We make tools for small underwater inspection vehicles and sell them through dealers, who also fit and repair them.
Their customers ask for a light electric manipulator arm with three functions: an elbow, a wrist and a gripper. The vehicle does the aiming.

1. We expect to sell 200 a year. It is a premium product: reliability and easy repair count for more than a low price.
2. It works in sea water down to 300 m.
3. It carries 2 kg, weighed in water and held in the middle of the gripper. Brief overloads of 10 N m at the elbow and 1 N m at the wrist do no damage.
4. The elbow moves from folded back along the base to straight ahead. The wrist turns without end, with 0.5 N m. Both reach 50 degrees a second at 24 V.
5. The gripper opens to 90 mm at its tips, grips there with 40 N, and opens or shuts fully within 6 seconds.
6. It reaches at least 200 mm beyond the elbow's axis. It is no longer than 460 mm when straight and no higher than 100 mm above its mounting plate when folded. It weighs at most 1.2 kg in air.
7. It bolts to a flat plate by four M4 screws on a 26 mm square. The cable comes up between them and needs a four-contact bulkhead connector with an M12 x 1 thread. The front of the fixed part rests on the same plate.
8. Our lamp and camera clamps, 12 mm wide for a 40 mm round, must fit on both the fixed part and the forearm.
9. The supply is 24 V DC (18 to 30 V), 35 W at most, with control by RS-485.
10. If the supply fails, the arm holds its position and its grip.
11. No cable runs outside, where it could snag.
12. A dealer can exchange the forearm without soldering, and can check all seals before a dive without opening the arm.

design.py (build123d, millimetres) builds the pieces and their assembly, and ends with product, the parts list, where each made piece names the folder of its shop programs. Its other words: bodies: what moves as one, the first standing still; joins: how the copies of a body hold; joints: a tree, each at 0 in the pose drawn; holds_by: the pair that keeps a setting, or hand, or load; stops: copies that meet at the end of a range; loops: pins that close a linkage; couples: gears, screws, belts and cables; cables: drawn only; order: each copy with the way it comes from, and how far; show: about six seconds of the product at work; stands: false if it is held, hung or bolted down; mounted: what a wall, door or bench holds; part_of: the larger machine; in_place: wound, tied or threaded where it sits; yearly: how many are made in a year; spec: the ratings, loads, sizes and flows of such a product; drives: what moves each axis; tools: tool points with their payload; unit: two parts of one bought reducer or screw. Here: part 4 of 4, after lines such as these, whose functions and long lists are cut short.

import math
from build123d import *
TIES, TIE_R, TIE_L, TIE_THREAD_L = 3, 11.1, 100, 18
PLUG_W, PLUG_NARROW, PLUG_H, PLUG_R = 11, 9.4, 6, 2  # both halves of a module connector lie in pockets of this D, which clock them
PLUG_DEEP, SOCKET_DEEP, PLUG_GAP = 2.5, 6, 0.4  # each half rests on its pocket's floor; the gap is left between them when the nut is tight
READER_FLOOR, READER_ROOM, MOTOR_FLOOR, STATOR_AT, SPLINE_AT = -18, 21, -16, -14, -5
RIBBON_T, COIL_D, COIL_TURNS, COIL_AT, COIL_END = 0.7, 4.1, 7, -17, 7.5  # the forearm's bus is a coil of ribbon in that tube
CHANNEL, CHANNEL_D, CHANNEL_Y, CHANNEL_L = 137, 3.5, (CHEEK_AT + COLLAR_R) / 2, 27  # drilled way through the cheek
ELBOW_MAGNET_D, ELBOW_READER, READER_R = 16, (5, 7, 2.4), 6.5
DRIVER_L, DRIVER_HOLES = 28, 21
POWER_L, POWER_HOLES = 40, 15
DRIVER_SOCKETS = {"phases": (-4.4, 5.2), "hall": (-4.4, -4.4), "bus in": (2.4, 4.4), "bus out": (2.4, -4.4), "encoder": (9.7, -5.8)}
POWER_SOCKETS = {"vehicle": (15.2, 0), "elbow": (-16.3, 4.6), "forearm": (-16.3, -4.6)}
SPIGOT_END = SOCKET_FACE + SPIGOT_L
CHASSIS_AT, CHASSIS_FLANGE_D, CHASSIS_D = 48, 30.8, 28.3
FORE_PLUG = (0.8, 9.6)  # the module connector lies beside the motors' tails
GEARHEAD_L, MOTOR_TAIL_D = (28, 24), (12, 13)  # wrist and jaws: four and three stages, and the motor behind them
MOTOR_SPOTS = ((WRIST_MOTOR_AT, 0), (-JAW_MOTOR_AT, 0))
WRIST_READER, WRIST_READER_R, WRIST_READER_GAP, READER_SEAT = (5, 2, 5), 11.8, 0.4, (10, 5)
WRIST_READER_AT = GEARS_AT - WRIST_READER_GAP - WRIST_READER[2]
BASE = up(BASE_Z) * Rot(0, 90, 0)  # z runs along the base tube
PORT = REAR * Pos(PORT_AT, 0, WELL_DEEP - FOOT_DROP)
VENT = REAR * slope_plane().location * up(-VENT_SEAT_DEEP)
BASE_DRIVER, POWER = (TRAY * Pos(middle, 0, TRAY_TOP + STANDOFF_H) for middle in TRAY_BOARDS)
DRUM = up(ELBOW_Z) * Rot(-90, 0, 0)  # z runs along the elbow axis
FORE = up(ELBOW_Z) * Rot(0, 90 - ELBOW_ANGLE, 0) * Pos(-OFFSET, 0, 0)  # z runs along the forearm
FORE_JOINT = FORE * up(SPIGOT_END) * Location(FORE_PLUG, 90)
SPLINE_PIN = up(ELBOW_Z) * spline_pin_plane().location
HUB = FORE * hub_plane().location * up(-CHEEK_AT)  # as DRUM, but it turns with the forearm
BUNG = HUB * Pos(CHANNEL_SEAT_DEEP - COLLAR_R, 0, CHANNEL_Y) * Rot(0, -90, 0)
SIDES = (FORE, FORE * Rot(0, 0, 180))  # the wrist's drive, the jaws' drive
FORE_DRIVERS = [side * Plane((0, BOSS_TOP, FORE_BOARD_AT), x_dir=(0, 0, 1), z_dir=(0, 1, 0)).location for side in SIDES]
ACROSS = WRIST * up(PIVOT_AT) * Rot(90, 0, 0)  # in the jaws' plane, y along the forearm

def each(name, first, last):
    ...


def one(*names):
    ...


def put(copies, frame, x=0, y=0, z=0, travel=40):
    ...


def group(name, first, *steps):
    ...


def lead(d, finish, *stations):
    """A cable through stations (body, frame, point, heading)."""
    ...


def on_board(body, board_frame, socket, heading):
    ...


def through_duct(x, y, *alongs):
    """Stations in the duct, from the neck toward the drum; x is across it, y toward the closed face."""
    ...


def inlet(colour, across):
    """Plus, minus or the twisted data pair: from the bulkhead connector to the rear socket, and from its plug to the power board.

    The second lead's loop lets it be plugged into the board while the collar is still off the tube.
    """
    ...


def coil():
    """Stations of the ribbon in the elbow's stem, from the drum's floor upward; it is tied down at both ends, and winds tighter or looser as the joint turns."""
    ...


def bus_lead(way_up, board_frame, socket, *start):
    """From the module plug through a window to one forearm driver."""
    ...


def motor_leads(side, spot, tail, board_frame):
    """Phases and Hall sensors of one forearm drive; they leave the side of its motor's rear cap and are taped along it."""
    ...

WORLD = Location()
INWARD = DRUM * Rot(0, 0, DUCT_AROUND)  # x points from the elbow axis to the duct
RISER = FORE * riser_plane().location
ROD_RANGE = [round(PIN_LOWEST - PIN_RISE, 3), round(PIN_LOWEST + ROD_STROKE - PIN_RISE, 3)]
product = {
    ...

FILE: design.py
    # 24 V rail: from the vehicle (18 to 30 V, 35 W) on 22 AWG through the bulkhead connector, the rear module plug and the power board's inlet, 5 A each, to its 4 A fuse and reverse diode.
    #   All peaks together are 2.5 A. Two branches leave the board on 2.5 A contacts, each behind a fuse in a holder: the elbow's (1.6 A, 2 A fuse, 26 AWG) and the forearm's (0.9 A, 1.5 A fuse, 28 AWG).
    #   At their rated loads and full speed the elbow takes 18 W, the jaws 10 W, the wrist 4 W and the logic 1 W; above that the drivers share the 35 W by slowing down.
    #   The clamp behind the diode stands off 33 V and holds surges under 40 V; the converters bear 42 V, the capacitors 50 V.
    #   Each driver measures the rail, and from 31 V brakes by shorting its phases.
    #   The vehicle's supply switch is the stop: the drag then holds the elbow and the screw the jaws. A driver also halts when the RS-485 bus falls silent.
    # Bus: 24 V, ground and the RS-485 pair, PTFE; from the power board to the elbow driver, and as a ribbon 2.6 x 0.7 through the hollow elbow shaft and the module plug to both forearm drivers.
    #   The power board and each driver board clamp the pair with an SM712 array at their sockets.
    #   The ribbon is threaded before its contacts are clicked into their housing. 100 degrees each way change its coil's bend by 4 per cent, and its 0.05 strands' strain by 0.05 per cent.
    # 3.3 V rail: a 0.5 A converter on each driver board, for its controller, transceiver, vacuum sensor, Hall sensors and encoder.
    # Elbow motor (1.6 A peak in the phases), its Hall sensors and the elbow encoder: driver board 1, through the duct.
    # Wrist gearmotor (0.3 A), its Hall sensors and the wrist encoder: driver board 2. Jaw gearmotor (0.6 A) and its Hall sensors: driver board 3.
    # No lead fits a wrong socket: phases, bus and Hall sensors have 3, 4 and 5 contacts at 1.2 pitch (Pico-EZmate), the encoders 3 at 1.5 (JST AUH).
    "cables": [
        *[cable for core in (("red", -1.35), ("black", 0), ("white", 1.35)) for cable in inlet(*core)],
        lead(1.8, "black", on_board("base", POWER, POWER_SOCKETS["elbow"], (-1, 0, 0.4)), ("base", POWER, (-POWER_L / 2 - 5, 4.5, 4), (-1, 0, 0)),
             on_board("base", BASE_DRIVER, DRIVER_SOCKETS["bus in"], (-1, 0, -0.4))),
        lead(RIBBON_T, "grey", on_board("base", POWER, POWER_SOCKETS["forearm"], (-1, 0, 0.5)), ("base", BASE_DRIVER, (DRIVER_L / 2, -4.6, 4.5), (-1, 0, 0)),
             ("base", BASE_DRIVER, (-DRIVER_L / 2 + 5, -8, 4.5), (-1, -0.2, -0.3)), *through_duct(-1, 2, 14, 4), ("base", INWARD, (9, COIL_D / 2, COIL_AT - 0.2), (-1, 0, 0)), *coil(),
             ("forearm", HUB, (-0.6, 1.55, COIL_END + 1.8), (-0.75, -0.55, 1)), ("forearm", HUB, (-1.3, 0, CHANNEL_Y - 3.8), (0, -0.1, 1)),
             ("forearm", HUB, (2.7, 0, CHANNEL_Y), (1, 0, 0)), ("forearm", HUB, (CHANNEL_L - 5, 0, CHANNEL_Y - 0.3), (1, 0, -0.1)),
             ("forearm", RISER, (0, 0, 5), (0, 0, 1)), ("forearm", RISER, (0, 0, 15), (0, 0, 1)), ("forearm", FORE_JOINT, (0.3, 0, -SOCKET_DEEP), (-0.1, 0, 1))),
        lead(1.6, "red", on_board("base", BASE_DRIVER, DRIVER_SOCKETS["phases"], (-1, -0.3, 0.9)), ("base", BASE_DRIVER, (-DRIVER_L / 2 - 2, -3, 4.2), (-1, -0.8, -0.2)), *through_duct(1.4, 0.3, 14, 1.6)),
        lead(1.2, "white", on_board("base", BASE_DRIVER, DRIVER_SOCKETS["hall"], (-1, 0, 0.1)), ("base", BASE_DRIVER, (-DRIVER_L / 2 - 2, -6, 2), (-1, -0.4, -0.3)), *through_duct(-1.4, 0.3, 14, 1.6)),
        lead(1, "blue", on_board("base", BASE_DRIVER, DRIVER_SOCKETS["encoder"], (-1, 0, 0.6)), ("base", BASE_DRIVER, (-DRIVER_L / 2 + 5, -9, 5), (-1, -0.1, -0.2)), *through_duct(1.2, 1.9, 14, 4),
             ("base", INWARD, (9, -2, READER_FLOOR + 0.9), (-1, -0.15, 0)), ("base", INWARD, (ELBOW_READER[0] / 2 - READER_R, -2.8, READER_FLOOR + 0.9), (-1, 0, 0))),
        bus_lead(1, FORE_DRIVERS[0], "bus in", ((3.2, FORE_PLUG[1], SPIGOT_END + PLUG_DEEP), (0.1, 0, 1))),
        bus_lead(-1, FORE_DRIVERS[1], "bus out", ((FORE_PLUG[0], FORE_PLUG[1] - PLUG_H / 2, SPIGOT_END + 1.5), (0, -1, 0)), ((FORE_PLUG[0], -3, SPIGOT_END + 1.5), (0, -1, 0)),
                 ((3, -7.9, CHASSIS_AT - 0.5), (0.4, -0.8, 0.7))),
        *[cable for drive in zip(SIDES, MOTOR_SPOTS, MOTOR_TAIL_D, FORE_DRIVERS) for cable in motor_leads(*drive)],
        lead(1, "blue", on_board("forearm", FORE_DRIVERS[0], DRIVER_SOCKETS["encoder"], (0.5, 1, 0.6)), ("forearm", FORE, (-1, WRIST_READER_R + 1, WRIST_READER_AT), (0.6, 0, 1))),
    ],
    "order": [
        {"put": one("Elbow housing")},
        *[put(copy, DRUM, z=1) for copy in one("Elbow encoder reader", "Elbow stator")],
        group("elbow output", "Circular spline-1",
              put(one("Crossed roller inner", "Crossed roller outer"), DRUM, z=1),
              group("elbow shaft", "Elbow shaft-1", put("Cable liner-1", DRUM, z=-1)),
              put("@elbow shaft", DRUM, z=1),
              put("Flexspline-1", DRUM, z=-1),
              put(each("Flexspline pin", 1, 2), DRUM, z=-1),
              put(each("Flexspline screw", 1, 4), DRUM, z=-1),
              group("elbow rotor", "Rotor shaft-1", put(one("Rotor bearing inner", "Rotor bearing outer"), DRUM, z=-1), put(["Rotor bearing inner-2", "Rotor bearing outer-2"], DRUM, z=1),
                    put("Wave generator-1", DRUM, z=1), put("Elbow rotor-1", DRUM, z=-1)),
              *[put(copy, DRUM, z=-1) for copy in ("@elbow rotor", *one("Drag washer", "Drag spring", "Elbow encoder ring"))]),
        put("@elbow output", DRUM, z=1),
        put("Spline pin-1", SPLINE_PIN, z=1),
        group("elbow cartridge", "Elbow cartridge-1", put(one("Cartridge O-ring", "Rotary seal"), DRUM, z=1)),
        put("@elbow cartridge", DRUM, z=1),
        group("electronics", "Board tray-1", put(each("Board spacer", 1, 4), WORLD, z=1), {"put": each("Thermal pad", 1, 2), "in_place": "poured"},
              put(one("Driver board", "Power board"), WORLD, z=1), put(each("Base board screw", 1, 4), WORLD, z=1)),
        put("Tube key-1", BASE, z=1),
        put("@electronics", BASE, z=1),
        put(each("Tray screw", 1, 2), BASE, z=1, travel=100),
        group("base tube", "Base tube-1", put("Tube O-ring-1", BASE, z=-1), put("Tube O-ring-2", BASE, z=1)),
        put("@base tube", BASE, z=1, travel=100),
        group("rear collar", "Rear collar-1", put("Tube key-2", BASE, z=-1), put("Module plug-1", BASE, z=1)),
        put("@rear collar", BASE, z=1),
        put(each("Tie screw", 1, TIES), BASE, z=1, travel=120),
        group("rear end", "Rear housing-1",
              put("Connector O-ring-1", PORT, z=-1), put("Bulkhead connector-1", PORT, z=-1), put("Vacuum plug O-ring-1", VENT, z=1), put("Vacuum plug-1", VENT, z=1),
              *[put(copies, BASE, z=-1) for copies in (each("Key pin", 1, 2), *one("Module socket", "Rear ring", "Retaining ring", "Spigot O-ring"))]),
        put("@rear end", BASE, z=1),
        put(["Hub O-ring-1", *each("Arm dowel", 1, 2)], DRUM, z=1),
        group("elbow arm", "Elbow arm-1", *[put(copies, FORE, z=1) for copies in ("Module socket-2", "Coupling ring-1", "Retaining ring-2")]),
        put("@elbow arm", DRUM, z=1, travel=60),
        put(each("Arm screw", 1, 4), DRUM, z=1),
        group("channel plug", "Channel plug-1", put("Channel O-ring-1", BUNG, z=-1)),
        put("@channel plug", BUNG, z=1),
        group("forearm", "Forearm cap-1",
              *[put(copies, FORE, z=-1) for copies in (each("Key pin", 3, 4), "Module plug-2", "Cap O-ring-1")],
              group("drives", "Chassis-1",
                    put("Chassis pin-1", FORE, z=-1),
                    put(one("Wrist gearmotor", "Wrist gearmotor shaft"), FORE, z=-1, travel=60),
                    put(one("Jaw gearmotor", "Jaw gearmotor shaft"), FORE, z=-1, travel=60),
                    put(each("Motor screw", 1, 4), FORE, z=1),
                    *[put([f"Tail bearing inner-{k}", f"Tail bearing outer-{k}"], FORE, z=1) for k in (1, 2, 3)],
                    put(each("Pinion", 1, 2), FORE, z=1),
                    group("lead screw", "Gear bridge-1",
                          put(one("Web bearing inner", "Web bearing outer"), FORE, z=1),
                          *[put(copies, FORE, z=1, travel=50) for copies in (one("Thrust bearing race", "Thrust bearing seat"), "Lead screw-1", ["Thrust bearing race-2", "Thrust bearing seat-2"], "Screw carrier-1")],
                          put("Screw gear-1", FORE, z=-1)),
                    put("@lead screw", FORE, z=1),
                    put(each("Carrier screw", 1, 4), FORE, z=1, travel=50),
                    group("nut and rod", "Drive nut-1", put(each("Guide pin", 1, 2), FORE, z=-1),
                          *[put(copies, FORE, z=1, travel=50) for copies in ("Push rod-1", one("Swivel race", "Swivel seat"), "Swivel ring-1")]),
                    put("@nut and rod", FORE, z=1),
                    put("Wrist encoder reader-1", FORE, y=1),
                    put("Driver board-2", FORE, y=1), put(each("Forearm board screw", 1, 2), FORE, y=1),
                    put("Driver board-3", FORE, y=-1), put(each("Forearm board screw", 3, 4), FORE, y=-1)),
              put("@drives", FORE, z=1),
              group("forearm tube", "Forearm tube-1", put("Tube O-ring-3", FORE, z=-1), put("Tube O-ring-4", FORE, z=1)),
              put("@forearm tube", FORE, z=1, travel=120),
              group("wrist", "Wrist collar-1",
                    put("Rotary seal-2", FORE, z=1),
                    put(["Crossed roller inner-2", "Crossed roller outer-2"], FORE, z=-1),
                    put("Spindle-1", FORE, z=1, travel=50),
                    group("ring gear", "Ring gear-1", put("Gear hub-1", FORE, z=1), put("Wrist encoder ring-1", FORE, z=-1)),
                    *[put(copies, FORE, z=-1) for copies in ("Wrist spacer-1", one("Spindle bearing inner", "Spindle bearing outer"), "@ring gear")],
                    put("Set screw-1", FORE, x=1)),
              put("@wrist", FORE, z=1, travel=80),
              *[put(copies, FORE, z=1) for copies in ("Rod seal-1", "Rod guide-1", "Wrist head-1", each("Head screw", 1, 4))]),
        put("@forearm", FORE, z=1),
        group("single jaw", "Single jaw-1", put("Pivot sleeve-1", ACROSS, z=1)),
        put("@single jaw", ACROSS, x=-1, y=0.3),
        put("Inner shoe-1", ACROSS, z=1), put("Inner shoe-2", ACROSS, z=-1),
        group("twin jaw", "Twin jaw-1", put("Pivot sleeve-2", ACROSS, z=1)),
        put("@twin jaw", ACROSS, x=1, y=0.3),
        put("Outer shoe-1", ACROSS, z=1), put("Outer shoe-2", ACROSS, z=-1),
        *[put(copies, ACROSS, z=1) for copies in (each("Pivot screw", 1, 2), "Pin washer-1", "Centre pin-1")],
        *[put(copy, ACROSS, z=-1) for copy in one("Nut washer", "Pin nut")],
        put("Saddle-1", WORLD, z=-1),
    ],
    "show": [
        {"move": {"elbow": 100, "wrist": 90, "jaws": 0}, "seconds": 1.7},
        {"move": {"jaws": ROD_RANGE[0]}, "seconds": 3.5},
        {"move": {"elbow": -10, "wrist": 0}, "seconds": 1.9},
    ],
    "stands": False,
    "mounted": one("Rear housing", "Saddle"),  # four M4 hold the rear housing; the saddle only lies under the elbow, without its bolts
    "part_of": "remotely operated underwater vehicle",
    "spec": {"grams": 1050, "volts": 24, "watts": 35, "ip": 68,
             "loads": [{"joint": "elbow", "newton_metres": 10}, {"joint": "wrist", "newton_metres": 1}, {"joint": "jaws", "newtons": 600}]},
}
